Hello,

We deliver restaurant meals between fixed landing pads in Brazilian cities, and we need 20 multirotor delivery drones a year. Today a rider takes the last stretch and sits in traffic.

One person loads a boxed meal at the sending pad. At the other end the drone must leave the box behind with nobody there, and it must never drop it because power fails in flight. The load is 2.5 kg, and the box must offer at least 240 x 300 x 170 mm of clear room. Pads lie up to 2.5 km apart. If the far pad is blocked, the drone brings the meal back, at about 30 km/h.

Our permit application states 9.45 kg with batteries and an empty box. The drone must stand in our pad shelters, which take 1.8 m across and 650 mm in height, ready to fly. It has to run on the 22.2 V, 12 Ah packs that our stations charge: 61 x 184 x 71 mm, 1.48 kg, with AS150 sockets.

We fly over streets. After a loss of power or control it must come down at no more than 5 m/s near sea level, fully loaded. On the ground, staff must be able to cut the rotors with one action, whatever the software is doing. Expect light rain, strong sun, 40 °C and touchdowns at up to 1.5 m/s.

We aim for US$7,000 a drone in parts and labour. The builder is a small workshop for light metal and plastic parts. It has no laminating room, and no single tool may cost more than US$1,000.

Please send us a proposal.

Regards,
Operations, meal delivery

**Design reasoning**

**What 2.5 kg of dinner asks of the rotors**

The parts add up to about 11.3 kg with an empty box, and 13.8 kg loaded. I size for that, not for the 9.45 kg in the brief. The loaded weight is 135 N.

A quadcopter is cheapest, but it rolls over when one motor stops. An octocopter survives that, but adds two arms at about 0.57 kg each. With six rotors, the one opposite a dead motor can idle while four carry 135 / 4 = 34 N each, under the 38 N that each can give in cool air, though at 40 °C too little is left to steer by. Six it is, turning alternately.

The propellers are 18 inch, on a 580 mm radius. Neighbouring circles clear each other by 580 - 457 = 123 mm. The tips span 1,617 mm, so the arms need no folding joints to enter the shelter.

In loaded hover each rotor gives 22.5 N. Ideal power is 168 W. At 70 % rotor efficiency and about 4,850 rpm that takes 0.47 N m, against the motor's rated 0.5. Full thrust takes 0.8 N m at 6,300 rpm, against a peak of 1.0. The motor gives this without a reducer, and its own bearings carry the propeller.

**Two packs, beside the belly**

At 60 % overall efficiency, hover draws 6 x 168 / 0.6 = 1.7 kW. One pack, with 80 % of its charge used and its lighter drone, lasts about 9 minutes. The 5 km round trip takes 10. Two packs hold 533 Wh and last about 15 minutes.

A separate battery layer would add 77 mm to a stack that is already 584 mm high, and break the 650 mm limit. The packs therefore lie left and right of the belly, on two aluminium bars under the tray, where they balance. Their covers come off sideways.

**Arms without laminate**

Bought carbon tube would save about 0.3 kg over six arms. That doesn't close the mass gap, and it works against the price. I use 7075 tube, 34 x 0.7 mm, whose wall also takes tapping screws.

Full thrust bends it by 38 N x 473 mm = 18 N m where it leaves the hub: 18,000 / 597 mm³ = 30 MPa. Three times that at a hole's edge is still far below yield, about 480 MPa. The diameter is there for hard landings, for stiffness, with about 2 mm of deflection at the motor, and for the leads inside.

Each tube is bonded and pegged in two 6061 rings, 46 mm apart, between 1.52 mm plates of 7075. A clamp at the root would squeeze the thin wall. The rings have separate screws in each plate, so the deck lifts off without loosening an arm.

**Legs that leave room for the box**

Legs from the belly would start among the packs and the box. Four 18 x 0.8 mm tubes hang from the arms instead, splayed 28 degrees, and leave the rear open for loading.

Legs and arms together give roughly 75 N/mm. A 1.5 m/s touchdown then peaks at 1.5 x √(75,000 x 13.8) = 1.5 kN, or 380 N a foot. On sliding feet the leg sees 380 N x 176 mm / 178 mm³ = 376 MPa at its socket, and the arm 380 N x 359 mm / 597 mm³ = 229 MPa at the hub.

The collars that join legs to arms are milled from 6061, which yields at about 270 MPa. Printed in ASA they would stand at an estimated 14 of 15 MPa across their layers, and a leg might break and tip the drone with its rotors turning. In metal the four weigh 0.35 kg more.

**Letting go of the meal**

A winch could lower the box, but the drone lands anyway. A hook needs one servo. The box stands on the ground while the hook's ramp runs under a tube across it and lifts it 6 mm against foam pads. The tube then lies behind a hump past centre, so it holds without power.

Lifting 3 kg over a ramp of 11 mm a radian takes 0.32 N m, and friction brings it to about 0.6, to which the foam pads add some. The servo is rated for 0.9 and stalls at 2.8. The hook turns on its own bushed axle in a milled fork, so the servo's shaft doesn't carry the meal. Plywood cleats take the load into the box walls; the lid carries none of it.

**Coming down slowly**

Six rotors don't help when the supply or the controller fails, so a parachute sits at the centre, above the hub. A gas charge needs replacing and paperwork; a spring doesn't. The spring pushes with 148 N cocked and 88 N after 70 mm, which is (148 + 88) / 2 x 0.07 = 8.3 J. A nylon cord then stops the piston inside its canister.

A bolt holds the spring through a bronze sear. Drawing it takes about 45 N of friction on an 8 mm crank, 0.36 N m for a moment, against the servo's rated 0.27 and 0.8 at stall. Its 8.7 mm stroke clears the sear by 1.8 mm. The parachute board runs on its own capacitors and cuts the rotors first.

**Skins and small parts at 20 a year**

Injection moulds break the tool limit, and laminated shells need a room that the workshop lacks. Dome and lower body are vacuum formed from ASA, which stands the sun. This asks for draft, 1.5 degrees on the arm roots, and a routed rim. Below the arms the dome hangs over the lower body's edge by 3 mm to turn rain back.

Pods, mast collars, canister and battery trays are printed in ASA, some of them with supports. Arm fairings are printed in resin and painted. Plates, rings and panels are laser cut; webs and brackets are also folded. Tubes and bars are sawn, and drilled in jigs where they need holes. The motor clamps, leg collars, latch frame and sear block are milled; the parachute's bolt and posts are turned. The rubber feet need one small mould.

**Wiring**

Each pack has a 125 A fuse on the cut-off board. Two pairs of AWG 8 leads rise from there to the distribution board, which feeds six 50 A controllers. A latching button on the front panel opens the rotor supply in hardware; the avionics are fed ahead of it. Motor leads run inside the arms, through grommets. Flight controller, receivers, cameras, modem and servos are bought.

**Assembly and service**

Webs, lower body, posts and avionics go on the bottom plate, then the distribution board and the controllers. Each arm is built aside and held by four screws, until the deck adds four more. The deck, legs, masts, skirt and loaded tray follow, then the packed parachute and the dome. Propellers and packs come last. With the dome off and the bridle freed, the canister comes out packed, by four outside screws. The limit cord is renewed at each repacking.

**Check against the brief**

The changes called for under payload, rotor cut, touchdown and rain are not yet in the model that follows, and all four hold up its release, as does the permit.

- Payload 2.5 kg: missed with a motor dead, otherwise to be tested. On paper full thrust is 228 N, 1.7 times the loaded weight and about 1.6 times in air at 40 °C, which is a thin margin. With a motor dead, that leaves 4 x 35 = 140 N for 135 N, too little to steer by, so stronger motors and propellers must be chosen, at more weight and current.
- Room for the meal: met, 266 x 336 x 195 mm below the hook and between the cleats.
- Release alone, hold without power: in steady flight the hook holds, as the box would have to rise 0.6 mm over its hump. For a tumbling drone and the parachute's jerk this isn't shown; that load has to be worked out, and release tested.
- 2.5 km out and back at 30 km/h: to be tested; 15 minutes of hover against 10 of flight.
- 9.45 kg: missed, by about 1.9 kg on the estimate, and by more once the stronger motors are in. Aluminium and two packs come from the other targets. This stays open: can you have the permit figure raised to the final weight? If not, the drone must shed the difference.
- Shelter: met, 1,617 mm across and 584 mm high.
- Your packs: met, two of them, each 184 mm long between stops 185 mm apart.
- Descent at 5 m/s: to be tested. The 4.9 m² annular canopy should give 4.5 m/s at sea level, or 4.7 at 40 °C, with a drag coefficient of about 2.2. Heavier motors quicken that, so the drop test needs the final weight, and above about 15.5 kg the canopy must grow. The test must also find the height lost while it opens.
- Rotor cut: met in the circuit, missed in use. The button sits only 45 mm behind the depth camera, so reach is to be tested. It also draws a hand in among turning propellers, so a hand-held radio stop must open the same circuit without software; how to keep it from tripping in flight has to be worked out.
- Touchdown at 1.5 m/s: missed for the meal, otherwise to be tested. The inner rings of the arms with legs take 380 N x 359 / 46 = 3 kN. The legs give about 20 mm and the box hangs 6 mm clear, so at this speed the meal strikes the ground. The hook must lift the box by more than 20 mm, on legs longer to match; the shelter leaves 66 mm for that.
- Rain, sun and 40 °C: missed in rain, otherwise to be tested. The canister has three open notches for the parachute's bridle under the cap's edge, and the dome's gasket has three more below them, where water off the cap runs in to the electronics. A wet canopy may open late and wet boards may fail, so all six need soft plugs that don't hold the bridle back. It leaves only 1 mm on each side in a notch, so the plugs' shape has to be worked out, and also tested.
- US$7,000: not costed. Formed shells, aluminium tube, repeated arm parts and bought electronics serve it; the milled leg collars, dearer than printed ones, work against it. The tools are likewise not costed.

One more tight spot: the box slides in about 5 mm past the range finder's housing and just under 4 mm below the foam pads, so loading by one person has to be tried.

design.py (build123d, millimetres) builds the pieces and their assembly, and ends with product, the parts list, where each made piece names the folder of its shop programs. Part 1 of 4:

FILE: design.py
"""Six-rotor food delivery drone. The nose points to -y; arm angles count from +x."""
import math
from functools import cache

from build123d import *


# ---- Layout
ARMS = (0, 60, 120, 180, 240, 300)
LEG_ARMS = (60, 120, 240, 300)
MAST_ARMS = (0, 180)
SENSOR_ARM, CAMERA_ARM = 60, 180
MOTOR_R = 580
ARM_Z, DIHEDRAL = 406, 4  # the arms' axes meet at this height and rise outward
BLADE_ANGLES = (69, 49, 78, 46, -14, 57)
M3_CLEAR, M4_CLEAR = 3.4, 4.5
INSERT_D, INSERT_L = 4, 4  # M3 heat-set insert and its standard hole; its knurls melt into the wall
PILOT_22, PILOT_29 = 1.75, 2.3  # for 2.2 and 2.9 tapping screws
PEG_HOLE = 3.1  # the tip of an M3 screw stands in it as a peg
WALL = 1.2  # of printed covers
PLAY = 0.2  # on the diameter of printed seats
SLIT, COLLAR_SLIT = 1.2, 1.6

PLATE_T = 1.52
FLOOR_Z, HUB_H = 371, 64  # top of the bottom plate; room between the plates
DECK_Z = FLOOR_Z + HUB_H + PLATE_T
BELLY_Z = FLOOR_Z - PLATE_T
HUB_R, SPINE_W, SPINE_L = 116, 136, 354
ROOT_RS, ROOT_W, ROOT_WAIST, ROOT_T = (61, 107), 51, 43, 6.35  # two rings are bonded and pegged on each arm
ROOT_PEG_SIDES = dict(zip(ROOT_RS, (1, -1)))
ROOT_BOLTS, ROOT_TAP = (-22, 22), 8
ANCHOR_ARMS, ANCHOR_W, ANCHOR_EYE, ANCHOR_BEVEL, ANCHOR_Z = ARMS[::2], 15, 5.5, 1, DECK_Z + 6  # eyes for the parachute's bridle
GROMMETS = ((0, -132), (0, 132))  # cable ways to the belly
GROMMET_D, POWER_GROMMET_D = 20, 30
BELLY_TIES = ((20, 84), (-20, 84))  # for the rotors' supply
DECK_TIES, TRAY_TIES, CASE_TIES = ((0, -92), (0, 92)), ((-44, 50), (-26, 50), (47, 36)), ((-40, -80), (33, -80), (46, -80))

SKIN = 1
DOME_PLAN = ((1, 0), (0.89, 0.28), (0.7, 0.55), (0.49, 0.8), (0.28, 0.95))  # a quarter of the outline, in parts of width and length
TUB_PLAN = ((1, 0), (0.89, 0.28), (0.69, 0.55), (0.465, 0.8), (0.265, 0.95))
# Control rows of each loft: height over the floor, nose, tail, half width
DOME_ROWS = ((-24, 269, 256, 126, 0), (70, 263, 252, 120.5, 0), (146, 276, 250, 118, 0.15), (163, 180, 130, 115, 0.8), (177, 67, 67, 67, 1))
TUB_ROWS = ((-40, 262, 248, 120, 0), (80, 266.5, 252.5, 124, 0))
STUB = ((233, 30, 79, 23), (205, 31, 80, 22), (175, 32.5, 82.5, 17), (140, 35.5, 88, 2), (100, 41, 96, -26))  # the arm roots: distance, half width, crown, keel
STUB_END, STUB_Z, STUB_SCREW_R, STUB_SEAT, STUB_HOLE = 229, 422, 222, 28.3, 4
HEM_SLOPE, DRAFT = 23, 1.5  # the dome's edge falls from the arms' axes toward the floor
APRON, APRON_LEAN, HEM_CORNER = 60, 22, 9  # at nose and tail it drops to the floor, so far beside the arms
NOTCH_W, NOTCH_LEAN, TUB_LIP = 84, 10, 8  # behind these aprons the lower body is cut down to a lip
LAP, LAP_PLAY = 3, 0.8  # the dome hangs over the lower body's rim, which locates it and turns rain back
DOME_BLEND, TUB_BLEND, TUB_EDGE = 18, 11, 3
DOME_HOLE, TUB_HOLE = 119, 227
POST_HEAD_HOLE = 11  # the posts' screws bear on metal, not on the shell

TUBE_D, ARM_WALL, TUBE_FROM, TUBE_TO = 34, 0.7, 56, 567  # the spar inside each arm
TUBE_WALL = 0.8  # of the smaller tubes
TUBE_SEAT = TUBE_D + 0.1
WIRE_HOLE, WIRE_HOLES = 10, ((245, 1), (257, -1))  # along the arm, upward or downward
ARM_GROMMET_T, ARM_GROMMET_BORE = 3, 22
CUFF_FROM, CUFF_TO, CUFF_D = 215, 275, 52
FAIRING_TAPER, FAIRING_WALL, FAIRING_LAND = ((320, 23.7), (380, 20.9), (450, 18.8)), 0.8, 12  # along the arm, radius; its tip is bonded to the spar
FAIRING_SCREW_S, FAIRING_SCREW_SEAT, FAIRING_SCREW_TURNS = 288, 21.5, (45, 135, 225, 315)
FAIRING_BOSS, BULKHEAD_T = 9, 3.6  # a bulkhead ties the screws' bosses together and centres the fairing
COLLAR_S, COLLAR_L, LEG_COLLAR_D, MAST_COLLAR_D = 233, 45, 60, 58
COLLAR_BANDS, BAND_W, COLLAR_SCREW_SEAT = (6, 39), 6, 28.2  # here the cuff is solid, and screws key the collar to the tube
LEG_R, LEG_SPLAY, LEG_D, LEG_FROM = 246, 28, 18, 44
SOCKET = ((12, 19, 27), (30, 19.5, 21), (52, 16, 14.5), (92, 12, 12))  # down the leg: half length, half width
LEG_PINCH, LEG_PIN, LEG_GRIP, LEG_WAY = (8.5, 36), 62, 24, 9  # one bolt above the leg, one through it
LEG_SLIT = 74  # the slit ends so far down the leg
LEG_LAND, LEG_RELIEF = 44, 0.8  # the socket is relieved at the leg's upper end, so that the ring can close
FOOT_D, FOOT_L, FOOT_EDGE, FOOT_SOLE, FOOT_BEVEL = 28, 38, 10, 8, 2.5
MAST_R, MAST_D, MAST_FROM, HEAD_Z = 243, 14, 451, 535
HEAD_D, HEAD_H, HEAD_FLOOR, HEAD_LID_H, HEAD_SCREW_R = 65, 9, 2.2, 7, 25
MAST_PINCH, MAST_GRIP = (29, 30.5), 11
MAST_KEY, MAST_KEY_SEAT = 12, 9.8  # a screw keeps the compass's heading
GNSS_D, GNSS_Z, GNSS_SOCKET, GNSS_POCKET = 42, 8.5, (5.4, 11, 4.2), 16
AERIAL_R, AERIAL_D, AERIAL_Z, AERIAL_L = 198, 6.5, 448, 98
AERIAL_BASE, AERIAL_HOLE = 8.8, 11
AERIAL_GASKET = (11.6, 8.4, 4)  # a foam collar, squeezed by 30 % between the aerial and its hole in the dome
LTE_Y, LTE_FOOT, LTE_BLADE = -232, (24, 16, 5), (20, 3, 78)  # inside the nose
EYE_R, EYE_Z, EYE_L, EYE_W, EYE_SCREWS = 271, 362, 34, 32, (-11.5, 11.5)  # landing camera housing
RANGE_R, RANGE_Z = 375, 46
RANGE_ROWS = ((0, -27, 27, 69), (20, -27, 27, 69), (79, -3, 30, 16), (122, -2, 7, 12))  # height, from, to, width
RANGE_SLEEVE, RANGE_WIRE, RANGE_WIRE_D, RANGE_SCREW, RANGE_SCREWS = (284, 394), 354, 8, 300, (-29.5, 29.5)

POD_Z, POD_SHIFT, POD_SEAM = 441, -3, 0.2  # the halves meet here
POD_SIDE = ((44, -37), (50, 5), (40.5, 51))
POD_FLOOR, POD_SLOPE = -19, 12
POD_NECK, POD_BLEND, POD_MOUTH, POD_WALL = -66, 9, 62, 1
NECK_R = (TUBE_D + PLAY) / 2 + POD_WALL  # the arm's fairing runs flush into it
POD_TOP_SCREWS, POD_BOTTOM_SCREWS = ((13, -33), (13, 33)), ((0, -37), (0, 37))
POD_SCREWS = (*POD_TOP_SCREWS, *POD_BOTTOM_SCREWS)  # all four pass the motor plate into the upper half
GRILLE_D, GRILLE_GLUE, THIN_T = 76, 0.15, 0.61
LAMP_Z, LAMP_FACE, LAMP_SEAT, BEZEL_D, LAMP_D, LAMP_FLAT, LENS_SCREW = 23, 46.5, 41, 34, 27, 12, 18.5
CLAMP_R, CLAMP_L, CLAMP_D, CLAMP_W, MOUNT_Z = 554, 16, 40, 38, 466.5  # motor clamp
CLAMP_SCREWS = tuple((x, y) for x in (-5, 5) for y in (-15.5, 15.5))
CLAMP_PINCH, CLAMP_LUG, CLAMP_TAP = 23.5, 6, 5
MOUNT_T = 2.28

# ---- Motor: a bought 5212 outrunner of 340 rpm/V
MOTOR_Z = MOUNT_Z + MOUNT_T
MOTOR_PCD, MOTOR_OPENING = 25, 11  # standard motor base, four M3
BASE_D, BASE_T, SHOULDER_D, TOWER_D, TOWER_H = 33, 4.5, 20, 17, 21
SHAFT_D, SHAFT_COLLAR, SHAFT_PLAY, PILOT_L = 5, 8, 0.05, 5
STATOR_D, STATOR_H, STATOR_Z, SLOTS = 52, 12, 8, 24
BELL_D, BELL_FROM, BELL_BORE, BELL_WEB, BELL_RIM, SEAT_D, SEAT_Z = 59, 7, 53, 24, 26.5, 22, 30
VENTS, VENT_RS, SPOKE = 6, (12.5, 25), 4
PILOT_D, PROP_SCREWS = 4, ((-6, 0), (6, 0))  # standard propeller seat, two M3 at 12
PROP_HUB = 7
BLADE = ((8, 16, 8, 3.6), (40, 31, 20, 3.6), (80, 42, 17, 3.2), (130, 36, 11, 2.4), (185, 25, 7.5, 1.6), (228.5, 10, 6, 0.9))  # radius, chord, angle, thickness

# ---- Belly module
POST, POST_L, POST_TAP = 8, 126, 10
POSTS = tuple((x, y) for y in (-170, 170) for x in (-60, 60))
TRAY_Z = BELLY_Z - POST_L
WEB_X, WEB_T, WEB_FROM, WEB_TO, FLANGE, BEND_R = 56, 0.76, -69.5, 165.5, 12, 1
BAR_YS, BAR_SIZE, TAB_W = (-62, 62), (278, 8, 5), 16  # two bars under the tray carry the batteries
WEB_TAIL = 140
WEB_BOLTS = (*ROOT_BOLTS, *BAR_YS, WEB_TAIL)
LEAD_Y = 124  # the battery leads' grommets
PANEL_W, PANEL_T, PANEL_SCREWS = 128, 0.91, (16, 52, POST_L - 16)
SKIRT_TOP, SKIRT_HEM, SKIRT_BACK, SKIRT_CORNER, SKIRT_SEAT = 42, -6, -118.5, 4, 2.5  # its hem clears the box's lid
SKIRT_ROWS = ((-16, 94, -198), (SKIRT_TOP, 67, -177))  # height over the tray, half width, front
BOX_STOPS, STOP_T = (-46, 46), 2  # ribs in the skirt that the box is pushed against
PANEL_VENTS, VENT_HOLE, VENT_D = ((-19, 108), (19, 108)), 12, 19
PANEL_GROMMET = (-38, 86)  # for the depth camera's lead
PANEL_Y = POSTS[0][1] - POST / 2
STATUS_LAMP, ARMING_SWITCH, BUTTON_THREAD, BUTTON_TRAVEL = (0, 64), (39, 73), 12, 1.5
CASE_W, CASE_FROM, CASE_TO, CASE_H = 110, -165.5, -70, 86
CASE_BOLTS = tuple((x, y) for x in (-62, 62) for y in (-150, -104))
CASE_Z = BELLY_Z - CASE_H + THIN_T
COMPUTER_Y, COMPUTER_HOLES = -136, tuple((x, y) for x in (-19, 39) for y in (-24.5, 24.5))  # M2.5 on 58 x 49
MODEM_LIFT, MODEM_INLET, MODEM_AERIAL = 10, (-12, 16), (-10, -2)
CAMERA_Y, CAMERA_Z, CAMERA_SCREWS = -222, 328, (-22.5, 22.5)  # the camera's back; two M3 at 45
BRACKET_T, BRACKET_W, BRACKET_BOLTS = 1.52, 56, ((-14, CAMERA_Y + 14), (14, CAMERA_Y + 14))
BRACKET_WINDOW = (32, 20)
BAY_X, BAY_Y, BAY_W, BAY_L, BAY_H, BAY_TOP, BAY_BEVEL = 112, -20, 75, 195, 40, 94, 18
BAY_SCREWS, BAY_SCREW_SEAT = tuple((x, y - BAY_Y) for x in (-20, 20) for y in BAR_YS), 2
BAY_REST, BAY_LAP, BARBS = 6.4, 10, (-26, 26)
PACK_W, PACK_L, PACK_H, PACK_SOCKET, PACK_PITCH = 61, 184, 71, 50, 13  # 6S 12 Ah
PADS, PAD_D, PAD_T, PAD_SQUEEZED = tuple((x, y) for x in (-40, 40) for y in (-162, 162)), 22, 8, 6

# ---- Boards and avionics
BOARD_T, SPACER = 1.6, 5
POWER_D, POWER_HOLES = 106, tuple((x, y) for x in (-15.25, 15.25) for y in (-15.25, 15.25))  # M3 on 30.5
CUTOFF_Y, CUTOFF_SIZE, CUTOFF_HOLES = 108, (96, 84), tuple((x, y) for x in (-43, 43) for y in (-37, 37))
REGULATOR_SIZE, REGULATOR_HOLES = (54, 30), ((-23, -11), (23, 11))
CHUTE_BOARD_SIZE, CHUTE_BOARD_HOLES = (52, 52), ((-22.5, -22), (22.5, 22))
ESC_PAD_R, ESC_SOCKET_R, LAMP_SOCKET_R, PILOT_SOCKET, LAMP_SOCKET = 45, 34, 45, (32, -2), (-4, -4)
MAIN_PADS, ESC_PADS = (14, 4.4), (7.2, 4.5)  # pairs of holes, for heavy wires and for XT60 sockets: pitch, diameter
BATTERY_INLET, ROTOR_OUTLET, ROTOR_INLET = (33, 20), (14, -31), 5  # each on both sides
REGULATOR_IN, REGULATOR_OUTS = (22, 0), ((-23, 8), (-23, -1))
ESC_R, ESC_SIZE = 91, (42, 22, 8)
PILOT_SIZE, DAMPER_H = (44, 84, 13), 6
PORTS = {  # the flight controller's JST sockets: series, pins, the way they face, place along that side
    "throttles": ("GH", 8, 0, -18), "gnss 1": ("GH", 6, 0, -3), "range": ("GH", 4, 0, 16),
    "supply": ("PH", 2, 90, -15), "monitor": ("GH", 5, 90, 0), "parachute": ("GH", 3, 90, 14),
    "camera": ("GH", 4, 180, -14), "gnss 2": ("GH", 6, 180, -3), "radio": ("GH", 4, 180, 10),
    "spare": ("PH", 2, 270, -12), "serial": ("GH", 3, 270, 0), "panel": ("GH", 2, 270, 12),
}
DAMPERS = tuple((x, y) for x in (-15, 15) for y in (-34, 34))
RECEIVER_X, RECEIVER_SIZE = -84, (32, 20, 8)

# ---- Cargo latch: a hook that draws the box up, and swings back wholly above its lid
PIN_D, BUSH_D, BUSH_L = 5, 7, 5
CARGO_SERVO = dict(length=40.4, width=20, up=10, down=26.7, axis=10.1, ears=54.5, holes=(49.5, 10), hole=3.4, spline=5.9, top=17.5, crank=16, thread=3)
LATCH_Z, HOOK_T, HOOK_OPEN = 11, 4.76, 130
HOOK_HUB, HOOK_LOBE, HOOK_SEAT, HOOK_R, HOOK_HEEL = 9, 10, 35.5, 46, 22
HOOK_RAMP = ((44, -60), (39.3, -38), (35, -14))  # radius, and angle from plumb; it ends in a hump, behind which the load lies past centre
HOOK_LIFT = 0.6  # the hump lifts the box so far into its pads
DRIVE_D, DRIVE_L, DRIVE_HOLE = 4, 10, 4.2  # the shoulder screw from the horn to the hook
CHEEK_X, CHEEK_GAP, CHEEK_W, CHEEK_H, AXLE_L = -5.1, 5.2, 16, 19, 12
AXLE_SEAT = PIN_D - 0.03  # a press fit for the axle, a dowel pin that is bought in h6 to run in the bush
FRAME_W, FRAME_FROM, FRAME_T, GAP_FROM = 20, -20, 4, -11.5
FRAME_SCREWS = ((11, 4), (11, -16))
HOOK_SLOT = (6, -8, HOOK_R + 3)  # in the tray: width, from, to
SWITCH_T, SWITCH_Y, SWITCH_SCREWS = 5.8, -HOOK_LOBE - 5.3, (-4.75, 1.75)
SERVO_POST, SERVO_POST_FOOT, SERVO_POST_TAP = (16, 8, 20), 12.5, 6.3

# ---- Parachute
CHUTE_POST_D, CHUTE_POST_L, CHUTE_POST_TAP, CHUTE_POST_R, CHUTE_POST_TURNS = 7, 36, 8, 68, (30, 150, 210, 330)
CAN_D, CAN_H, CAN_FLOOR, CAN_RIB, CAN_LUG = 112, 90, 2.4, (6, 8), 10
CAN_VENT_D, CAN_VENT_R = 30, 37.5  # between the floor's ribs, they let air in behind the piston
CAP_D, CAP_H, CAP_TOP, CAP_SPIGOT, CAP_TRAVEL = 116, 21, 1.6, 5, 130
CAP_SEAL, CAP_CORD = 107, 1.5  # O-ring
CAN_LEAD, CAN_LEAD_ANGLE = 1.5, 18  # its lead-in, to ISO 3601-2
TETHER_TURN, TETHER_D, TETHER_ZS = 285, 1.5, (3, 17)
GASKET_D, GASKET_T, GASKET_Z = 128, 3, 72.3  # the dome squeezes it to 2.2
BRIDLE_D, BRIDLE_NOTCH = 3, (5, 9)
BRACKET_Y, CHUTE_BOARD_Z = 96, CHUTE_BOARD_SIZE[1] / 2
EJECTOR_SPRING = dict(wire=2, outer=19, coils=38, free=272, fitted=98)  # 148 N cocked; it still presses when the piston has stopped
BARREL_D, BARREL_L = 22, 97
PISTON_D, PISTON_Z, PISTON_PLATE, PISTON_TRAVEL = 108, CAN_RIB[1] + 1, (5, 1.6), 70  # the plate's thickness at its root and at its rim
CROWN_Z, CROWN_T = CAN_FLOOR + EJECTOR_SPRING["fitted"], 8
SEAR_W, SEAR_T, SEAR_HEAD, SEAR_EYE = 10, 1.9, (20, 4), 5.2
BLOCK_W, BLOCK_FROM, BLOCK_TO, BLOCK_H, BLOCK_SLOT, BLOCK_SCREWS, BLOCK_TAP = 42, -7, 12, 12, (15, 4), ((-17.5, 0), (17.5, 0)), 7
BOLT_Z, BOLT_TIP, BOLT_EYE = -BLOCK_H / 2, -6, 17
BOLT_BUSHES = (BLOCK_FROM + BUSH_L, BLOCK_TO - BUSH_L, BLOCK_TO)  # their rear ends
PIN_FLAT, PIN_TAIL, PIN_PLAY = 1.5, 3, 0.04
LINK_L, LINK_W, LINK_T, PIVOT_D, PIVOT_L = 44, 7, 1.21, 3, 1.5  # crank and link lock the bolt at dead centre
SERVO_TURN = 90
CHUTE_SERVO = dict(length=22.8, width=12.2, up=9, down=15.9, axis=6.1, ears=32.3, holes=(27.8, 0), hole=2.3, spline=4.8, top=15, crank=8, thread=2)
CORD_D, CORD_STRETCH, CORD_BEND, CORD_PITCH = 2, 2, 1.5, 4.5  # a limit cord stops the piston in the canister, with its sleeve still on the barrel
CORD_FOLD_Z, CORD_FOLD = 10, PISTON_TRAVEL / 2 - CORD_PITCH  # the slack of each leg lies in the spring's bore
CORD_HOLES, CORD_HOLE, CORD_BEVEL = ((5.5, 4.5), (-5.5, -4.5)), 2.2, 0.5  # in the sear block
KNOTS, KNOT_D, KNOT_POCKET = ((0, 5.5), (0, -5.5)), 5, 6  # in the piston's crown
KNOT_Z = CROWN_Z + CROWN_T - KNOT_D
CORD_L = math.dist(*CORD_HOLES) + 2 * (BLOCK_H + KNOT_Z + PISTON_TRAVEL - CORD_STRETCH)

BOX_W, BOX_L, BOX_H, LID_H, CREASE_R, GLUE_FLAP, GLUE = 284, 345, 230, 82, 1.5, 25, 0.05
CARD, LID_CARD = 1, 0.7  # the lid carries none of the meal's weight
BOX_TOP = TRAY_Z - PLATE_T - PAD_SQUEEZED
LID_PLAY, LID_SLOT, BOX_DROP = 1, (20, 2 * HOOK_R), 40  # the play is on each side
BOX_INSIDE = BOX_W - 2 * (CARD + LID_CARD + LID_PLAY)
HANGER_D, HANGER_L = 12, BOX_INSIDE - 0.5  # a tube across the box, sprung into two cleats, where the lid then keeps it
HANGER_Z = TRAY_Z + LATCH_Z - HOOK_SEAT + HANGER_D / 2
CLEAT_W, CLEAT_H, CLEAT_T = 100, 45, 6
FLOOR_PAD = (274, 332, 6.5)

UP = (Align.CENTER, Align.CENTER, Align.MIN)
DOWN = (Align.CENTER, Align.CENTER, Align.MAX)
CUT = Mode.SUBTRACT
FLIP = Rot(180, 0, 0)


def arm_z(r):
    return ARM_Z + r * math.tan(math.radians(DIHEDRAL))


def plumb(r, degrees):
    """A point of the hook, at an angle from straight below its axle."""
    return r * math.sin(math.radians(degrees)), -r * math.cos(math.radians(degrees))


def stroke(servo):
    return servo["crank"] + LINK_L - math.sqrt(LINK_L**2 - servo["crank"] ** 2)


def ear_holes(servo):
    along, across = servo["holes"]
    return [(servo["axis"] - servo["length"] / 2 + x, y) for x in (-along / 2, along / 2) for y in sorted({-across / 2, across / 2})]


# Places on the arm that points along +x
TUBE = Pos(0, 0, ARM_Z) * Rot(0, -DIHEDRAL, 0)
CUFF = TUBE * Pos(CUFF_FROM, 0, 0)
COLLAR = TUBE * Pos(COLLAR_S, 0, 0)
COLLAR_SCREWS = [Pos(x, 0, 0) * Rot(turn, 0, 0) for x in COLLAR_BANDS for turn in (90, -90)]
ROOTS = [Pos(r, 0, arm_z(r)) for r in ROOT_RS]
ROOT_PEGS = [root * Rot(-90 * ROOT_PEG_SIDES[r], 0, 0) for root, r in zip(ROOTS, ROOT_RS)]
LEG = Pos(LEG_R, 0, arm_z(LEG_R)) * Rot(0, 180 - LEG_SPLAY, 0)
FOOT_END = FOOT_EDGE + (arm_z(LEG_R) - FOOT_EDGE - (FOOT_D / 2 - FOOT_EDGE) * math.sin(math.radians(LEG_SPLAY))) / math.cos(math.radians(LEG_SPLAY))
LEG_L = round(FOOT_END - FOOT_SOLE - LEG_FROM, 1)
LEG_BOLTS = [Pos(x, 0, down) * Rot(90, 0, 0) for x, down in (LEG_PINCH, (0, LEG_PIN))]
MAST_BOLT = Pos(MAST_PINCH[0], 0, MAST_PINCH[1]) * Rot(90, 0, 0)
MAST_KEY_PLACE = Pos(0, 0, MAST_KEY) * Rot(-90, 0, 0)
STUB_SCREWS = [Pos(STUB_SCREW_R, 0, STUB_Z) * turn for turn in (Rot(0, 0, 0), FLIP)]
CLAMP = Pos(CLAMP_R, 0, arm_z(CLAMP_R))
MOTOR = Pos(MOTOR_R, 0, MOTOR_Z)
POD = Pos(MOTOR_R, 0, POD_Z)
POD_UNDERSIDE = Pos(0, 0, POD_FLOOR) * Rot(0, -POD_SLOPE, 0) * Pos(POD_SHIFT + 1, 0, 0)
LAMP = Location(Plane((0, 0, LAMP_Z), x_dir=(0, 1, 0), z_dir=(1, 0, 0)))
HEAD = Pos(MAST_R, 0, HEAD_Z)
EYE = Pos(EYE_R, 0, EYE_Z)
RANGE = Pos(RANGE_R, 0, RANGE_Z)
# Places in the body
TRAY = Pos(0, 0, TRAY_Z)
BAYS = [TRAY * Pos(BAY_X, BAY_Y), TRAY * Pos(-BAY_X, BAY_Y)]
PANEL = Location(Plane((0, PANEL_Y, TRAY_Z), x_dir=(1, 0, 0), z_dir=(0, -1, 0)))
REAR_PANEL = Rot(0, 0, 180) * PANEL
REGULATORS = [Rot(0, 0, 30) * Pos(89, 0, DECK_Z + SPACER) * Rot(0, 0, 90), Pos(0, -88, CASE_Z + SPACER), TRAY * Pos(35, -18, SPACER) * Rot(0, 0, 90)]
CHUTE = Pos(0, 0, DECK_Z + CHUTE_POST_L)
CHUTE_POSTS = [tuple((Rot(0, 0, a) * Pos(CHUTE_POST_R, 0)).position)[:2] for a in CHUTE_POST_TURNS]
CHUTE_BOARD = Location(Plane((-5, BRACKET_Y + WALL + 3, CHUTE_BOARD_Z), x_dir=(-1, 0, 0), z_dir=(0, 1, 0)))
# The hook's frame: z along its axle and the servo's shaft, y upward
LATCH = TRAY * Location(Plane((0, 0, LATCH_Z), x_dir=(0, 1, 0), z_dir=(1, 0, 0)))
CARGO_DRIVE = LATCH * Pos(0, 0, CHEEK_X - 0.3 - CARGO_SERVO["top"])
CARGO_CASE = CARGO_DRIVE * Rot(0, 0, 180)
SERVO_POSTS = [tuple((CARGO_CASE * Pos(p)).position)[:2] for p in ear_holes(CARGO_SERVO)[::2]]
# The bolt's frame: the origin on its axis at its eye, x toward its tip, z along the servo's shaft
BOLT = Location(Plane((0, BOLT_EYE, BOLT_Z), x_dir=(0, -1, 0), z_dir=(0, 0, -1)))
CHUTE_DRIVE = BOLT * Pos(-LINK_L - CHUTE_SERVO["crank"], 0, PIN_FLAT - CHUTE_SERVO["top"])
CHUTE_CASE = CHUTE_DRIVE * Rot(0, 0, -90)


def turned(*profile):
    """A body of revolution about z, from points (radius, z)."""
    with BuildPart() as body:
        with BuildSketch(Plane.XZ):
            Polygon(*profile, align=None)
        revolve(axis=Axis.Z)
    return body.part


@cache
def ring(outer, bore, height):
    with BuildPart() as body:
        Cylinder(outer / 2, height, align=UP)
        Hole(bore / 2)
    return body.part


def round_holes(places, d):
    """Holes in the sketch that is being drawn."""
    with Locations(*places):
        Circle(d / 2, mode=CUT)


def on_arms(places, arms=ARMS):
    return [Rot(0, 0, a) * place for a in arms for place in places]


ROOT_HOLES = on_arms([Pos(r, y) for r in ROOT_RS for y in ROOT_BOLTS])
WEB_TAILS, BAR_BOLTS, TRAY_BOLTS = ([(side * ROOT_RS[0], y) for side in (1, -1) for y in ys] for ys in ([WEB_TAIL], BAR_YS, [*ROOT_BOLTS, WEB_TAIL]))
FLOOR_BOLTS = [*CASE_BOLTS, *WEB_TAILS, *BRACKET_BOLTS]
BAY_HOLES = [(side * BAY_X + x, BAY_Y + y) for side in (1, -1) for x, y in BAY_SCREWS]
SKIRT_HOLES, FRONT_HOLES, REAR_HOLES = ([(x, z) for x, _ in POSTS[:2] for z in zs] for zs in (PANEL_SCREWS[:1], PANEL_SCREWS[1:], PANEL_SCREWS[::2]))
LATCH_SCREWS = [*FRAME_SCREWS, *[(x - SERVO_POST_FOOT, y) for x, y in SERVO_POSTS]]


def regulator_holes(k):
    return [tuple((REGULATORS[k] * Pos(p)).position)[:2] for p in REGULATOR_HOLES]


# ---------------------------------------------------------------- Shells
def plan_outline(plan, z, nose, tail, half, share):
    turns = [math.radians(90 * k / len(plan)) for k in range(len(plan))]
    quarter = [(u + (math.cos(t) - u) * share, v + (math.sin(t) - v) * share) for (u, v), t in zip(plan, turns)]
    side = [(u * half, -v * nose) for u, v in quarter[:0:-1]] + [(u * half, v * tail) for u, v in quarter]
    points = [(0, tail), *[(-x, y) for x, y in side[::-1]], (0, -nose), *side]
    return Wire([Edge.make_spline([Vector(x, y, z) for x, y in points], periodic=True, parameters=list(range(len(points) + 1)))])


def faired(rows):
    """Sections on the Bezier curve of the control rows."""
    n = len(rows) - 1
    steps = n * n + n - 1
    weights = [[math.comb(n, k) * (i / steps) ** k * (1 - i / steps) ** (n - k) for k in range(n + 1)] for i in range(steps + 1)]
    return [[sum(w * v for w, v in zip(row, column)) for column in zip(*rows)] for row in weights]


def fuselage(plan, rows, inset):
    """The loft, set in square to its skin."""
    rows, sections = faired(rows), []
    for k, (z, *sizes, share) in enumerate(rows):
        below, above = rows[max(k - 1, 0)], rows[min(k + 1, len(rows) - 1)]
        lean = sum(math.atan2(below[i] - above[i], above[0] - below[0]) for i in (1, 3)) / 2
        down = inset if k == len(rows) - 1 else inset * math.sin(lean)
        sections.append(plan_outline(plan, z - down, *[size - inset * math.cos(lean) for size in sizes], share))
    return Solid.make_loft(sections)


def hem_z(r):
    return STUB_Z - FLOOR_Z - (STUB_END - r) * math.tan(math.radians(HEM_SLOPE))


def arch(x, half, spring, crown, foot):
    """A section across an arm: half an ellipse from the height spring to crown, on drafted legs."""
    up, draft = math.copysign(1, crown - spring), math.radians(DRAFT)
    left, right = (Vector(x, side * half, spring) for side in (-1, 1))
    top, lean = Vector(x, 0, crown), (crown - spring) * up * math.tan(draft)
    shoulders = [Edge.make_bezier(end, (x, side * (half - lean), crown), top, weights=[1, math.sqrt(0.5), 1]) for end, side in ((left, -1), (right, 1))]
    feet = [Vector(x, side * (half + (spring - foot) * up * math.tan(draft)), foot) for side in (1, -1)]
    return Wire([*shoulders, *Wire.make_polygon([right, *feet, left], close=False).edges()])


def blended(body, root, radius, cut):
    """The body with its six arm roots, as far as the plane cut."""
    with BuildPart() as hull:
        add(body)
        with PolarLocations(0, len(ARMS)):
            add(root)
        split(bisect_by=cut)
        flank = hull.faces().filter_by(GeomType.BSPLINE).sort_by(SortBy.AREA)[-1]
        fillet(flank.edges().filter_by(lambda e: abs(e.center().X) > 1 and abs((e @ 0).Z - (e @ 1).Z) > 0.01), radius)
    return hull.part


@cache
def upper_hull(inset):
    root = Solid.make_loft([arch(r, half - inset, crown - half + SKIN + LAP_PLAY, crown - inset, DOME_ROWS[0][0] + 4) for r, half, crown, _ in STUB])
    return blended(fuselage(DOME_PLAN, DOME_ROWS, inset), root, DOME_BLEND + inset, Plane.XY.offset(-8))


@cache
def lower_hull(inset):
    root = Solid.make_loft([arch(r, half - SKIN - LAP_PLAY - inset, min(hem_z(r) + LAP, hem_z(STUB_END) - 1), keel + inset, TUB_ROWS[-1][0] - 4) for r, half, _, keel in STUB])
    with BuildPart() as hull:
        add(blended(fuselage(TUB_PLAN, TUB_ROWS, inset), root, TUB_BLEND + inset, -Plane.XY.offset(TUB_ROWS[-1][0] - 14)))
        split(bisect_by=Plane.XY.offset(inset))
        fillet(hull.faces().sort_by(Axis.Z)[0].edges(), TUB_EDGE - inset)
    return hull.part


def skin(hull):
    """The sheet between the outer and the inner hull, open at their common flat."""
    faces = [hull(inset).faces() for inset in (0, SKIN)]
    outer, inner = (side.filter_by(Plane.XY).sort_by(SortBy.AREA)[-1] for side in faces)
    return Solid(Shell([Face(outer.outer_wire(), [inner.outer_wire()]), *[face for side in faces for face in side if face not in (outer, inner)]]))


def hem_cone(lap, flat):
    """The room between the height flat and the dome's edge, or a line so much higher."""
    near, far = NOTCH_W / 4, STUB_END + 45
    return turned((near, flat), (far, flat), (far, hem_z(far) + lap), (near, hem_z(near) + lap)).rotate(Axis.Z, 180)


@cache
def dome_offcut():
    with BuildPart() as side:
        add(hem_cone(0, -40))
        split(bisect_by=Plane.YZ.offset(NOTCH_W / 3))
        for aft in (1, -1):
            split(bisect_by=Plane(Rot(0, 0, aft * ARMS[1]) * Pos(0, aft * APRON) * Rot(aft * (90 + APRON_LEAN), 0, 0)))
        fillet(side.edges().filter_by(GeomType.HYPERBOLA).sort_by(Axis.Z)[-2:], HEM_CORNER)
    with BuildPart() as offcut:
        with PolarLocations(0, 2):
            add(side.part)
    return offcut.part


@cache
def tub_offcut():
    with BuildPart() as offcut:
        add(hem_cone(LAP, TUB_ROWS[-1][0]))
        with BuildSketch(Plane.XZ) as notch:
            flare = HUB_H * math.tan(math.radians(NOTCH_LEAN))
            side = [(NOTCH_W / 2, TUB_LIP), (NOTCH_W / 2 + flare, TUB_LIP + HUB_H)]
            Polygon(*side, *[(-x, z) for x, z in side[::-1]], align=None)
            fillet(notch.vertices().group_by(Axis.Y)[0], HEM_CORNER)
        extrude(amount=DOME_ROWS[0][1], both=True)
    return offcut.part


def open_roots():
    """Trims the arm roots of the shell that is being built, and drills them for their screws."""
    with BuildSketch() as ends:
        with PolarLocations(STUB_END + 10, len(ARMS)):
            Rectangle(20, 66)
        with PolarLocations(STUB_SCREW_R, len(ARMS)):
            Circle(STUB_HOLE / 2)
    extrude(ends.sketch, amount=STUB[-1][2], mode=CUT)


DOME_OPENINGS = [((0, 0), DOME_HOLE), ((-AERIAL_R, 0), AERIAL_HOLE)]
TUB_OPENINGS = [((0, 0), TUB_HOLE), *[(p, GROMMET_D + 7) for p in GROMMETS], *[(p, POST_HEAD_HOLE) for p in POSTS]]


def make_dome():
    """One skin from the crown to the floor. It comes off past the masts' heads: lifted 85, turned 20 degrees, and lifted clear."""
    with BuildPart() as dome:
        add(skin(upper_hull))
        split(bisect_by=Plane.XY)
        open_roots()
        add(dome_offcut(), mode=CUT)
        with BuildSketch():
            for place, d in DOME_OPENINGS:
                with Locations(place):
                    Circle(d / 2)
        extrude(amount=DOME_ROWS[-1][0] + 1, mode=CUT)
    return dome.part


def make_lower_body():
    """The floor, with the keels of the six arm roots."""
    with BuildPart() as tub:
        add(skin(lower_hull))
        add(tub_offcut(), mode=CUT)
        open_roots()
        with BuildSketch():
            for place, d in [*TUB_OPENINGS, *[(p, M3_CLEAR) for p in FLOOR_BOLTS]]:
                with Locations(place):
                    Circle(d / 2)
        extrude(amount=2 * SKIN, both=True, mode=CUT)
    return tub.part


# ---------------------------------------------------------------- Hub
def make_bottom_plate():
    with BuildPart() as plate:
        with BuildSketch() as outline:
            Circle(HUB_R)
            Rectangle(SPINE_W, SPINE_L)
            Rectangle(BRACKET_W - 8, -CAMERA_Y, align=(Align.CENTER, Align.MAX))
            fillet(outline.vertices().filter_by(lambda v: abs(v.Y) > 1), 7)
            round_holes([*ROOT_HOLES, *FLOOR_BOLTS, *BAR_BOLTS], M3_CLEAR)
            round_holes(POSTS, M4_CLEAR)
            round_holes(GROMMETS, GROMMET_D)
            Circle(POWER_GROMMET_D / 2, mode=CUT)
            round_holes(POWER_HOLES, M3_CLEAR)
            with PolarLocations(sum(ROOT_RS) / 2, len(ARMS)):  # air for the speed controllers
                RectangleRounded(32, 32, 6, mode=CUT)
            round_holes(PolarLocations(40, len(ARMS)).locations, 22)
            with GridLocations(70, 288, 2, 2):
                RectangleRounded(36, 48, 6, mode=CUT)
            with Locations((0, -160)):
                RectangleRounded(24, 20, 6, mode=CUT)
            add(tie_slots(BELLY_TIES), mode=CUT)
        extrude(amount=PLATE_T)
    return plate.part


def tie_slots(places):
    """Two slots leave a bridge for a cable tie."""
    with BuildSketch() as slots:
        with Locations(*places):
            with GridLocations(8, 0, 2, 1):
                SlotOverall(7, 3, rotation=90)
    return slots.sketch


def make_top_plate():
    with BuildPart() as plate:
        with BuildSketch() as outline:
            corners = on_arms([Pos(ROOT_RS[1] + 5, y) for y in (-27, 27)])
            Polygon(*[tuple(c.position)[:2] for c in corners], align=None)
            fillet(outline.vertices(), 8)
            round_holes([*ROOT_HOLES, *CHUTE_POSTS, *regulator_holes(0)], M3_CLEAR)
            with Locations(*on_arms([Pos(ROOT_RS[0], 0)], ANCHOR_ARMS)):
                RectangleRounded(ROOT_T + 1, ANCHOR_W + 1, 1, mode=CUT)
            with GridLocations(80, 0, 2, 1):  # signal leads go down here
                RectangleRounded(28, 56, 8, mode=CUT)
            RectangleRounded(32, 48, 8, mode=CUT)
            with Locations(*on_arms([Pos(sum(ROOT_RS) / 2, 0)], [a for a in ARMS if a != CAMERA_ARM])):
                RectangleRounded(32, 32, 6, mode=CUT)
            round_holes(on_arms([Pos(90, 0)], (150, 210, 330)), 28)
            add(tie_slots(DECK_TIES), mode=CUT)
        extrude(amount=PLATE_T)
    return plate.part


def root_blank(r, anchor=False):
    """The outline of a root ring, about the arm's axis."""
    floor = FLOOR_Z - arm_z(r)
    with BuildSketch() as blank:
        with Locations((0, floor)):
            Rectangle(ROOT_W, HUB_H, align=(Align.CENTER, Align.MIN))
        with Locations((0, -TUBE_D / 2 - 3.5)):
            RectangleRounded(ROOT_W - 14, HUB_H, 5.5, align=(Align.CENTER, Align.MAX), mode=CUT)
        with GridLocations(ROOT_WAIST + 10, 0, 2, 1):
            RectangleRounded(10, 14, 2.5, mode=CUT)
        if anchor:
            with Locations((0, ANCHOR_Z - arm_z(r) - ANCHOR_W / 2)):
                SlotCenterToCenter(ANCHOR_W, ANCHOR_W, rotation=90)
    return blank.sketch


def root_ring(r, anchor=False):
    """It stands between the plates. Its peg meets the tube's hole only if it is the right ring, the right way round."""
    floor = FLOOR_Z - arm_z(r)
    with BuildPart() as root:
        with BuildSketch(Plane.YZ):
            add(root_blank(r, anchor))
        extrude(amount=ROOT_T / 2, both=True)
        Cylinder(TUBE_SEAT / 2, 3 * ROOT_T, rotation=(0, 90 - DIHEDRAL, 0), mode=CUT)
        with Locations(*[(0, y, z) for y in ROOT_BOLTS for z in (floor, floor + HUB_H)]):
            Cylinder(1.5, 2 * ROOT_TAP, mode=CUT)
        Cylinder(1.5, ROOT_W, rotation=(-90 * ROOT_PEG_SIDES[r], 0, 0), align=UP, mode=CUT)
        if anchor:
            with Locations(*[Pos(side * ROOT_T / 2, 0, ANCHOR_Z - arm_z(r)) * Rot(0, 90 * side, 0) for side in (1, -1)]):
                CounterSinkHole(ANCHOR_EYE / 2, ANCHOR_EYE / 2 + ANCHOR_BEVEL, ROOT_T, 90)
    return root.part


def make_inner_ring():
    return root_ring(ROOT_RS[0])


def make_anchor_ring():
    return root_ring(ROOT_RS[0], anchor=True)


def make_outer_ring():
    return root_ring(ROOT_RS[1])


# ---------------------------------------------------------------- Arms
FAIRING_FROM, FAIRING_TO = CUFF_TO + PLAY, MOTOR_R / math.cos(math.radians(DIHEDRAL)) + POD_NECK - POD_SEAM
FAIRING = TUBE * Pos(FAIRING_FROM, 0, 0)
FAIRING_SCREWS = [Pos(FAIRING_SCREW_S - FAIRING_FROM, 0, 0) * Rot(turn, 0, 0) for turn in FAIRING_SCREW_TURNS]
TUBE_END = TUBE * Pos(TUBE_FROM, 0, 0)
# The tube's small holes are drilled in one jig: they set the arm's length, and the roll of motor and collar
TUBE_HOLES = [(TUBE_END.inverse() * place, d) for places, d in (([*[FAIRING * p for p in FAIRING_SCREWS], *[COLLAR * p for p in COLLAR_SCREWS]], PILOT_29), ([*ROOT_PEGS, CLAMP], PEG_HOLE))
              for place in places]


def make_arm_tube():
    with BuildPart() as tube:
        with BuildSketch(Plane.YZ):
            Circle(TUBE_D / 2)
            Circle(TUBE_D / 2 - ARM_WALL, mode=CUT)
        extrude(amount=TUBE_TO - TUBE_FROM)
        with Locations(*[(s - TUBE_FROM, 0, side * TUBE_D / 2) for s, side in WIRE_HOLES]):
            Cylinder(WIRE_HOLE / 2, 8, mode=CUT)
        for place, d in TUBE_HOLES:
            with Locations(place):
                Cylinder(d / 2, TUBE_D, align=UP, mode=CUT)
    return tube.part


def make_arm_cuff():
    """A sleeve on the spar that carries the ends of both shells, and the collar on two solid bands."""
    length, level, rise = CUFF_TO - CUFF_FROM, CUFF.inverse(), (CUFF_D - TUBE_D) / 2
    bands, outward = [COLLAR_S - CUFF_FROM + x - BAND_W / 2 for x in COLLAR_BANDS], (Align.MIN, Align.CENTER, Align.CENTER)
    with BuildPart() as land:
        with Locations(level * STUB_SCREWS[0] * Rot(0, 90, 0)):
            Cone(STUB_SEAT - SKIN + 0.25, STUB_SEAT - SKIN - 0.55, 30)
        Box(COLLAR_S - CUFF_FROM, 70, 70, align=outward, mode=Mode.INTERSECT)
    with BuildPart() as room:
        Cylinder(CUFF_D / 2 - WALL, length, rotation=(0, 90, 0), align=UP)
        with BuildSketch():  # bands, sloped to print without support
            with Locations(*[(x, TUBE_D / 2) for x in bands]):
                Polygon((0, 0), (BAND_W, 0), (BAND_W + rise, rise), (0, rise), align=None)
        revolve(axis=Axis.X, mode=CUT)
        Box(bands[0], 9, 70, align=outward, mode=CUT)  # bosses for the inserts
    with BuildPart() as cuff:
        Cylinder(CUFF_D / 2, length, rotation=(0, 90, 0), align=UP)
        add(land.part)
        add(room.part, mode=CUT)
        Cylinder((TUBE_D + PLAY) / 2, 3 * length, rotation=(0, 90, 0), mode=CUT)
        with Locations(*[(s - CUFF_FROM, 0, side * CUFF_D / 2) for s, side in WIRE_HOLES]):
            Cylinder(WIRE_HOLE / 2 + 1, 3 * rise, mode=CUT)
        with Locations(*[level * place * Pos(0, 0, STUB_SEAT) for place in STUB_SCREWS]):
            Cylinder(INSERT_D / 2, 7.5, align=DOWN, mode=CUT)
        with Locations(*[level * COLLAR * place for place in COLLAR_SCREWS]):
            Cylinder(PILOT_29 / 2, CUFF_D, align=UP, mode=CUT)
    return cuff.part


def fairing_body(inset):
    taper = [(s - FAIRING_FROM, r - inset) for s, r in ((FAIRING_FROM, CUFF_D / 2), *FAIRING_TAPER, (FAIRING_TO, NECK_R))]
    with BuildPart() as body:
        with BuildSketch():
            with BuildLine():
                Spline(*taper, tangents=((1, -0.05), (1, 0)))
                Polyline(taper[-1], (taper[-1][0], 0), (0, 0), taper[0])
            make_face()
        revolve(axis=Axis.X)
    return body.part


def make_arm_fairing():
    """The arm's skin: one taper from under the collar's lip to the pod's neck."""
    length = FAIRING_TO - FAIRING_FROM
    with BuildPart() as room:
        add(fairing_body(FAIRING_WALL))
        split(bisect_by=Plane.YZ.offset(length - FAIRING_LAND), keep=Keep.BOTTOM)
        with Locations(*FAIRING_SCREWS):
            Cylinder(FAIRING_BOSS / 2, CUFF_D, align=UP, mode=CUT)
        with Locations(Pos(FAIRING_SCREW_S - FAIRING_FROM, 0, 0)):
            Box(BULKHEAD_T, CUFF_D, CUFF_D, mode=CUT)
    with BuildPart() as fairing:
        add(fairing_body(0))
        add(room.part, mode=CUT)
        Cylinder((TUBE_D + PLAY) / 2, 3 * length, rotation=(0, 90, 0), mode=CUT)
        with Locations(*[place * Pos(0, 0, FAIRING_SCREW_SEAT + 5) for place in FAIRING_SCREWS]):
            CounterBoreHole(1.6, 3, 5, 14)
    return fairing.part


def collar_ring(outer):
    with BuildPart() as collar:
        with BuildSketch(Plane.YZ):
            Circle(outer / 2)
        extrude(amount=COLLAR_L)
        chamfer(collar.edges().filter_by(GeomType.CIRCLE), 1)
    return collar.part


def collar_bore():
    """The seat on the cuff, with a lead-in at its inner end."""
    r = (CUFF_D + PLAY) / 2
    return turned((0, -20), (r + 0.5, -20), (r + 0.5, 0), (r, 0.5), (r, 2 * COLLAR_L), (0, 2 * COLLAR_L)).rotate(Axis.Y, 90)


def collar_openings(turns, window):
    """Windows between the two bands and holes for the screws, in the collar that is being built."""
    for turn in turns:
        with BuildSketch(Plane(Rot(turn, 0, 0) * Pos(COLLAR_L / 2, 0, TUBE_D / 2))) as outline:
            RectangleRounded(*window)
        extrude(outline.sketch, amount=15, mode=CUT)
    with Locations(*[place * Pos(0, 0, COLLAR_SCREW_SEAT + 3) for place in COLLAR_SCREWS]):
        CounterBoreHole(1.55, 3, 3, 8)


def make_leg_collar():
    """Ring and socket share one slit, so that the bolts pinch both arm and leg. The socket's mouth, on which the leg levers, is a closed hoop."""
    leg = COLLAR.inverse() * LEG
    with BuildPart() as collar:
        for down, half_length, half_width in SOCKET:
            with BuildSketch(Plane(leg).offset(down)):
                Ellipse(half_length, half_width + 0.1)
        loft()
        split(bisect_by=Plane.YZ.offset(1.5))
        add(collar_ring(LEG_COLLAR_D))
        add(collar_bore(), mode=CUT)
        collar_openings((-48, 48), (20, 24, 7))
        with Locations(leg):
            Cylinder(LEG_WAY / 2, 100, align=UP, mode=CUT)
            with Locations((0, 0, LEG_FROM)):
                Cylinder((LEG_D + PLAY) / 2, 60, align=UP, mode=CUT)
            with Locations((0, 0, SOCKET[-1][0])):
                Cone(LEG_D / 2, LEG_D / 2 + 1.4, 1.4, mode=CUT)
        with BuildSketch(Plane(leg * Plane.YZ.location)):
            SlotCenterPoint((0, LEG_SLIT / 2), (0, LEG_SLIT), COLLAR_SLIT)
        extrude(amount=50, both=True, mode=CUT)
        with BuildSketch(Plane(leg).offset(LEG_FROM)):
            SlotCenterToCenter(LEG_RELIEF, LEG_D + PLAY, rotation=90)
        extrude(amount=SOCKET[-1][0] - LEG_FROM - LEG_LAND, mode=CUT)
        for bolt in LEG_BOLTS:
            with Locations(leg * bolt * Pos(0, 0, LEG_GRIP / 2 + 12)):
                CounterBoreHole(M4_CLEAR / 2, 4.1, 12, 60)
            with BuildSketch(Plane(leg * bolt * FLIP).offset(LEG_GRIP / 2)) as pocket:  # its corners suit a 2 mm cutter
                RegularPolygon(3.7, 6, major_radius=False)
                fillet(pocket.vertices(), 1)
            extrude(amount=12, mode=CUT)
    return collar.part


def make_mast_collar():
    mast = COLLAR.inverse() * Pos(MAST_R, 0, MAST_FROM)
    with BuildPart() as collar:
        add(collar_ring(MAST_COLLAR_D))
        with Locations(mast * Pos(0, 0, -4)):
            Cone(13.5, MAST_D / 2 + 2.2, 22, align=UP)
        split(bisect_by=Plane.YZ)
        with BuildSketch(Plane.XZ):
            with Locations((MAST_PINCH[0] - 4, MAST_PINCH[1] - 2)):
                RectangleRounded(20, 14, 4)
        extrude(amount=MAST_GRIP / 2 + 2, both=True)
        add(collar_bore(), mode=CUT)
        with Locations(mast):
            Cylinder((MAST_D + PLAY) / 2, 20, align=UP, mode=CUT)
            Cylinder(MAST_D / 2 - 1.4, 12, mode=CUT)
            with Locations(MAST_KEY_PLACE * Pos(0, 0, MAST_KEY_SEAT + 3)):
                CounterBoreHole(1.2, 2.3, 3, 7)
        collar_openings((-120, -55, 55, 120), (18, 14, 5))
        Box(3 * COLLAR_L, COLLAR_SLIT, 60, align=UP, mode=CUT)
        with Locations(MAST_BOLT * Pos(0, 0, MAST_GRIP / 2 + 12)):
            CounterBoreHole(M3_CLEAR / 2, 3.2, 12, 30)
        with BuildSketch(Plane(MAST_BOLT * FLIP).offset(MAST_GRIP / 2)):
            RegularPolygon(2.9, 6, major_radius=False)
        extrude(amount=12, mode=CUT)
    return collar.part

def make_camera_collar():
    """The left mast's collar, with the landing camera's housing under it."""
    eye = Plane(COLLAR.inverse() * EYE)
    with BuildPart() as housing:
        with BuildSketch(eye):
            RectangleRounded(EYE_L, EYE_W, 3)
        extrude(amount=35)
        with BuildSketch(eye):
            RectangleRounded(EYE_L - 3, EYE_W - 3, 1.5)
            with Locations(*[(0, math.copysign(abs(y) + 2, y)) for y in EYE_SCREWS]):
                SlotOverall(9.5, 5.5, rotation=90, mode=CUT)
        extrude(amount=31.5, mode=CUT)
        with Locations(*[eye.location * Pos(0, y) for y in EYE_SCREWS]):
            Cylinder(PILOT_22 / 2, 7, align=UP, mode=CUT)
    with BuildPart() as collar:
        add(make_mast_collar())
        add(housing.part)
        with Locations((WIRE_HOLES[1][0] - COLLAR_S + 2, 0, -CUFF_D / 2)):
            Cylinder(WIRE_HOLE / 2 - 1, 14, mode=CUT)
    return collar.part


def make_arm_grommet():
    return ring(TUBE_D - 2 * ARM_WALL + 0.8, ARM_GROMMET_BORE, ARM_GROMMET_T)


# ---------------------------------------------------------------- Legs and masts
def make_leg():
    with BuildPart() as leg:
        add(ring(LEG_D, LEG_D - 2 * TUBE_WALL, LEG_L))
        with Locations((0, 0, LEG_PIN - LEG_FROM)):
            Cylinder(M4_CLEAR / 2, 2 * LEG_D, rotation=(90, 0, 0), mode=CUT)
    return leg.part


def make_sensor_leg():
    with BuildPart() as leg:
        add(make_leg())
        for down, d in ((RANGE_WIRE, RANGE_WIRE_D), (RANGE_SCREW, PILOT_29)):
            with Locations(Pos(0, 0, down - LEG_FROM) * Rot(0, 90 if down == RANGE_WIRE else -90, 0)):
                Cylinder(d / 2, LEG_D, align=UP, mode=CUT)
    return leg.part


def make_foot():
    """The leg's end bears on z = 0."""
    with BuildPart() as foot:
        with Locations((0, 0, FOOT_SOLE)):
            Cylinder(FOOT_D / 2, FOOT_L, align=DOWN)
        fillet(foot.edges().sort_by(Axis.Z)[-1], FOOT_EDGE)
        chamfer(foot.edges().sort_by(Axis.Z)[0], FOOT_BEVEL)
        Cylinder(LEG_D / 2 - 0.3, FOOT_L, align=DOWN, mode=CUT)
    return foot.part


def range_body(rows, inset):
    with BuildPart() as body:
        for z, inner, outer, width in rows:
            with BuildSketch(Plane.XY.offset(z)):
                with Locations(((inner + outer) / 2, 0)):
                    RectangleRounded(outer - inner - 2 * inset, width - 2 * inset, 3.5 - inset)
        loft(ruled=True)
    return body.part


def make_range_housing():
    leg = RANGE.inverse() * LEG
    top, bottom = ((leg * Pos(0, 0, down)).position for down in RANGE_SLEEVE)
    with BuildPart() as housing:
        add(range_body(RANGE_ROWS, 0))
        with BuildSketch(Plane.XZ):  # web to the sleeve
            Polygon((top.X, top.Z), (RANGE_ROWS[1][2] - 1, RANGE_ROWS[1][0]), (bottom.X, bottom.Z), align=None)
        extrude(amount=1.5, both=True)
        add(range_body(RANGE_ROWS[:3], 1.5), mode=CUT)
        with Locations(*[(0, math.copysign(abs(y) + 0.5, y)) for y in RANGE_SCREWS]):
            Box(6, 7, RANGE_ROWS[1][0], align=UP)
        with Locations(leg * Pos(0, 0, RANGE_SLEEVE[0])):
            Cylinder(LEG_D / 2 + 1.6, RANGE_SLEEVE[1] - RANGE_SLEEVE[0], align=UP)
            Cylinder((LEG_D + PLAY) / 2, 300, mode=CUT)
        with Locations(leg * Pos(0, 0, RANGE_WIRE) * Rot(0, 90, 0)):
            Cylinder(4.5, 16, align=UP, mode=CUT)
        with Locations(leg * Pos(0, 0, RANGE_SCREW) * Rot(0, -90, 0)):
            Cylinder(1.6, 16, align=UP, mode=CUT)
        with Locations(*[(0, y) for y in RANGE_SCREWS]):
            Cylinder(PILOT_22 / 2, 7, align=UP, mode=CUT)
    return housing.part


MAST_L = HEAD_Z + 3 - MAST_FROM


def make_mast():
    with BuildPart() as mast:
        add(ring(MAST_D, MAST_D - 2 * TUBE_WALL, MAST_L))
        with Locations(MAST_KEY_PLACE):
            Cylinder(PILOT_22 / 2, MAST_D, align=UP, mode=CUT)
    return mast.part


def make_mast_head():
    r, seat = HEAD_D / 2, (MAST_D + PLAY) / 2
    with BuildPart() as head:
        add(turned((seat, -5), (seat + 1.3, -5), (seat + 2, 0), (r - 4, 0), (r - 1.5, HEAD_H), (r - 1.5 - WALL, HEAD_H), (r - 4.7, HEAD_FLOOR),
                   (seat + 4, HEAD_FLOOR), (seat + 4, GNSS_Z), (GNSS_POCKET / 2, GNSS_Z), (GNSS_POCKET / 2, 4), (seat - 1, 4), (seat - 1, 3), (seat, 3)))
        with PolarLocations(HEAD_SCREW_R, 3):
            Cylinder(2.8, HEAD_H - 3, align=UP)
            Hole(1.2)
    return head.part


def make_mast_lid():
    with BuildPart() as lid:
        Cylinder(HEAD_D / 2, HEAD_LID_H, align=UP)
        fillet(lid.edges().sort_by(Axis.Z)[-1], 2.5)
        Cylinder(HEAD_D / 2 - 1.5 - WALL, HEAD_LID_H - WALL, align=UP, mode=CUT)
        with Locations((0, 0, -3)):
            with PolarLocations(HEAD_SCREW_R, 3):
                Cylinder(2.8, HEAD_LID_H + 2, align=UP)
                Cylinder(PILOT_22 / 2, 8, align=UP, mode=CUT)
    return lid.part


def make_aerial_foot():
    """A saddle on the arm that holds the aerial's socket; z = 0 is its top."""
    with BuildPart() as foot:
        with BuildSketch():
            RectangleRounded(16, 14, 3)
        extrude(amount=-14)
        with Locations(Pos(0, 0, arm_z(AERIAL_R) - AERIAL_Z) * Rot(0, 90 - DIHEDRAL, 0)):
            Cylinder(TUBE_D / 2 + 0.05, 40, mode=CUT)
        Cylinder(4.1, 8, align=DOWN, mode=CUT)
        Box(10, 4, 7, align=(Align.MAX, Align.CENTER, Align.MAX), mode=CUT)
    return foot.part


def make_aerial_gasket():
    return ring(*AERIAL_GASKET)


# ---------------------------------------------------------------- Motors and pods
CLAMP_TOP = MOUNT_Z - arm_z(CLAMP_R)


def clamp_outline(corner=2.5):
    with BuildSketch(Plane.YZ) as outline:
        Circle(CLAMP_D / 2)
        Rectangle(CLAMP_W, CLAMP_TOP, align=(Align.CENTER, Align.MIN))
        Rectangle(CLAMP_PINCH + 3.5, 2 * CLAMP_LUG, align=(Align.MIN, Align.CENTER))
        with Locations((CLAMP_W / 2, CLAMP_LUG)):
            Rectangle(10, 10, align=(Align.MIN, Align.MIN), mode=CUT)
        fillet(outline.vertices().filter_by(lambda v: 1 < abs(v.Y) < 12 and abs(v.X) < CLAMP_D / 2), corner)
    return outline.sketch


def make_motor_clamp():
    with BuildPart() as clamp:
        extrude(clamp_outline(), amount=CLAMP_L / 2, both=True)
        Cylinder(TUBE_SEAT / 2, 2 * CLAMP_L, rotation=(0, 90 - DIHEDRAL, 0), mode=CUT)
        Cylinder(1.5, CLAMP_TOP, align=UP, mode=CUT)  # for the peg
        Box(CLAMP_L, CLAMP_D, SLIT, align=(Align.CENTER, Align.MIN, Align.CENTER), mode=CUT)
        with Locations((0, CLAMP_PINCH)):
            Cylinder(M3_CLEAR / 2, CLAMP_LUG, align=UP, mode=CUT)
            Cylinder(1.5, CLAMP_LUG, align=DOWN, mode=CUT)
        with Locations(*[(x, y, CLAMP_TOP) for x, y in CLAMP_SCREWS]):
            Hole(1.5, CLAMP_TAP)
    return clamp.part


MOTOR_SCREWS = PolarLocations(MOTOR_PCD / 2, 4, start_angle=45).locations


def make_motor_plate():
    reach = MOTOR_R - CLAMP_R
    with BuildPart() as plate:
        with BuildSketch() as outline:
            side = [(17.5, 36.5), (-4.5, 43), (-4.5, 20), (-reach - CLAMP_L / 2 - 1, 20)]
            Polygon(*side, *[(x, -y) for x, y in side[::-1]], align=None)
            fillet(outline.vertices(), 4)
            Circle(MOTOR_OPENING / 2, mode=CUT)
            round_holes([*MOTOR_SCREWS, *[(x - reach, y) for x, y in CLAMP_SCREWS], *POD_SCREWS], M3_CLEAR)
            round_holes([(6.5, -23), (6.5, 23)], 12)
            round_holes([(-reach + 2, 0)], 15)
        extrude(amount=MOUNT_T)
    return plate.part


def make_motor_base():
    with BuildPart() as base:
        for d, height in ((BASE_D, BASE_T), (SHOULDER_D, STATOR_Z), (TOWER_D, TOWER_H)):
            Cylinder(d / 2, height, align=UP)
        Hole((SHAFT_D + SHAFT_PLAY) / 2)
        with Locations(*MOTOR_SCREWS):
            Hole(1.5)
    return base.part


def make_motor_bell():
    """With its magnets and shaft."""
    with BuildPart() as bell:
        add(turned((0, SEAT_Z), (SEAT_D / 2, SEAT_Z), (SEAT_D / 2, SEAT_Z - 1), (BELL_D / 2 - 1, BELL_RIM), (BELL_D / 2, BELL_RIM - 1), (BELL_D / 2, BELL_FROM),
                   (BELL_BORE / 2, BELL_FROM), (BELL_BORE / 2, BELL_WEB), (SHAFT_COLLAR / 2, BELL_WEB), (SHAFT_COLLAR / 2, TOWER_H + SHAFT_PLAY), (SHAFT_D / 2, TOWER_H + SHAFT_PLAY),
                   (SHAFT_D / 2, -SHAFT_PLAY), (SHAFT_COLLAR / 2, -SHAFT_PLAY), (SHAFT_COLLAR / 2, -1.5), (0, -1.5)))
        with Locations((0, 0, SEAT_Z)):
            Cylinder((PILOT_D - SHAFT_PLAY) / 2, PILOT_L, align=UP)
            with Locations(*PROP_SCREWS):
                Hole(1.5, SEAT_Z - BELL_WEB)
        with BuildSketch() as vents:
            Circle(VENT_RS[1])
            Circle(VENT_RS[0], mode=CUT)
            with PolarLocations(VENT_RS[1], VENTS):
                Rectangle(2 * VENT_RS[1] - 2, SPOKE, mode=CUT)
            fillet(vents.vertices(), 3)
        extrude(amount=SEAT_Z, mode=CUT)
    return bell.part


def make_propeller_plate():
    with BuildPart() as plate:
        with BuildSketch():
            Circle(SEAT_D / 2)
            round_holes(PROP_SCREWS, M3_CLEAR)
        extrude(amount=PLATE_T)
    return plate.part


def make_stator():
    with BuildPart() as stator:
        with BuildSketch():
            Circle(STATOR_D / 2)
            Circle(STATOR_D / 2 - 1.2, mode=CUT)
            with PolarLocations(STATOR_D / 2, SLOTS, start_angle=180 / SLOTS):
                Rectangle(4, 1.6, mode=CUT)
            Circle(16)
            Circle(TOWER_D / 2 + 0.03, mode=CUT)
        extrude(amount=STATOR_H)
        with BuildSketch(*[Plane(Rot(0, 0, 360 * k / SLOTS) * Plane.YZ.offset(15.7).location) for k in range(SLOTS)]):  # one coil on each tooth
            with Locations((0, STATOR_H / 2)):
                Rectangle(3.9, STATOR_H + 5)
        extrude(amount=9.3)
    return stator.part


@cache
def make_propeller_ccw():
    """18 x 6.1 inches; it turns anticlockwise seen from above."""
    with BuildPart() as blade:
        for r, chord, angle, thick in BLADE:
            with BuildSketch(Plane(Pos(r, 0, PROP_HUB / 2 + r / 100) * Rot(angle, 0, 0) * Plane.YZ.location)):
                with BuildLine():
                    back = Spline((-chord / 2, 0.15), (chord / 8, 0.7 * thick), (chord / 2, 0.3))
                    belly = Spline((-chord / 2, -0.15), (chord / 8, -0.3 * thick), (chord / 2, -0.2))
                    for tip in (0, 1):
                        Line(back @ tip, belly @ tip)
                make_face()
        loft()
    with BuildPart() as propeller:
        Cylinder(SEAT_D / 2 + 2, PROP_HUB, align=UP, rotation=(0, 0, 90))
        with PolarLocations(0, 2):
            add(blade.part)
        Hole(PILOT_D / 2)
        with Locations(*PROP_SCREWS):
            Hole(1.55)
    return propeller.part


def make_propeller_cw():
    return mirror(make_propeller_ccw(), Plane.XZ)
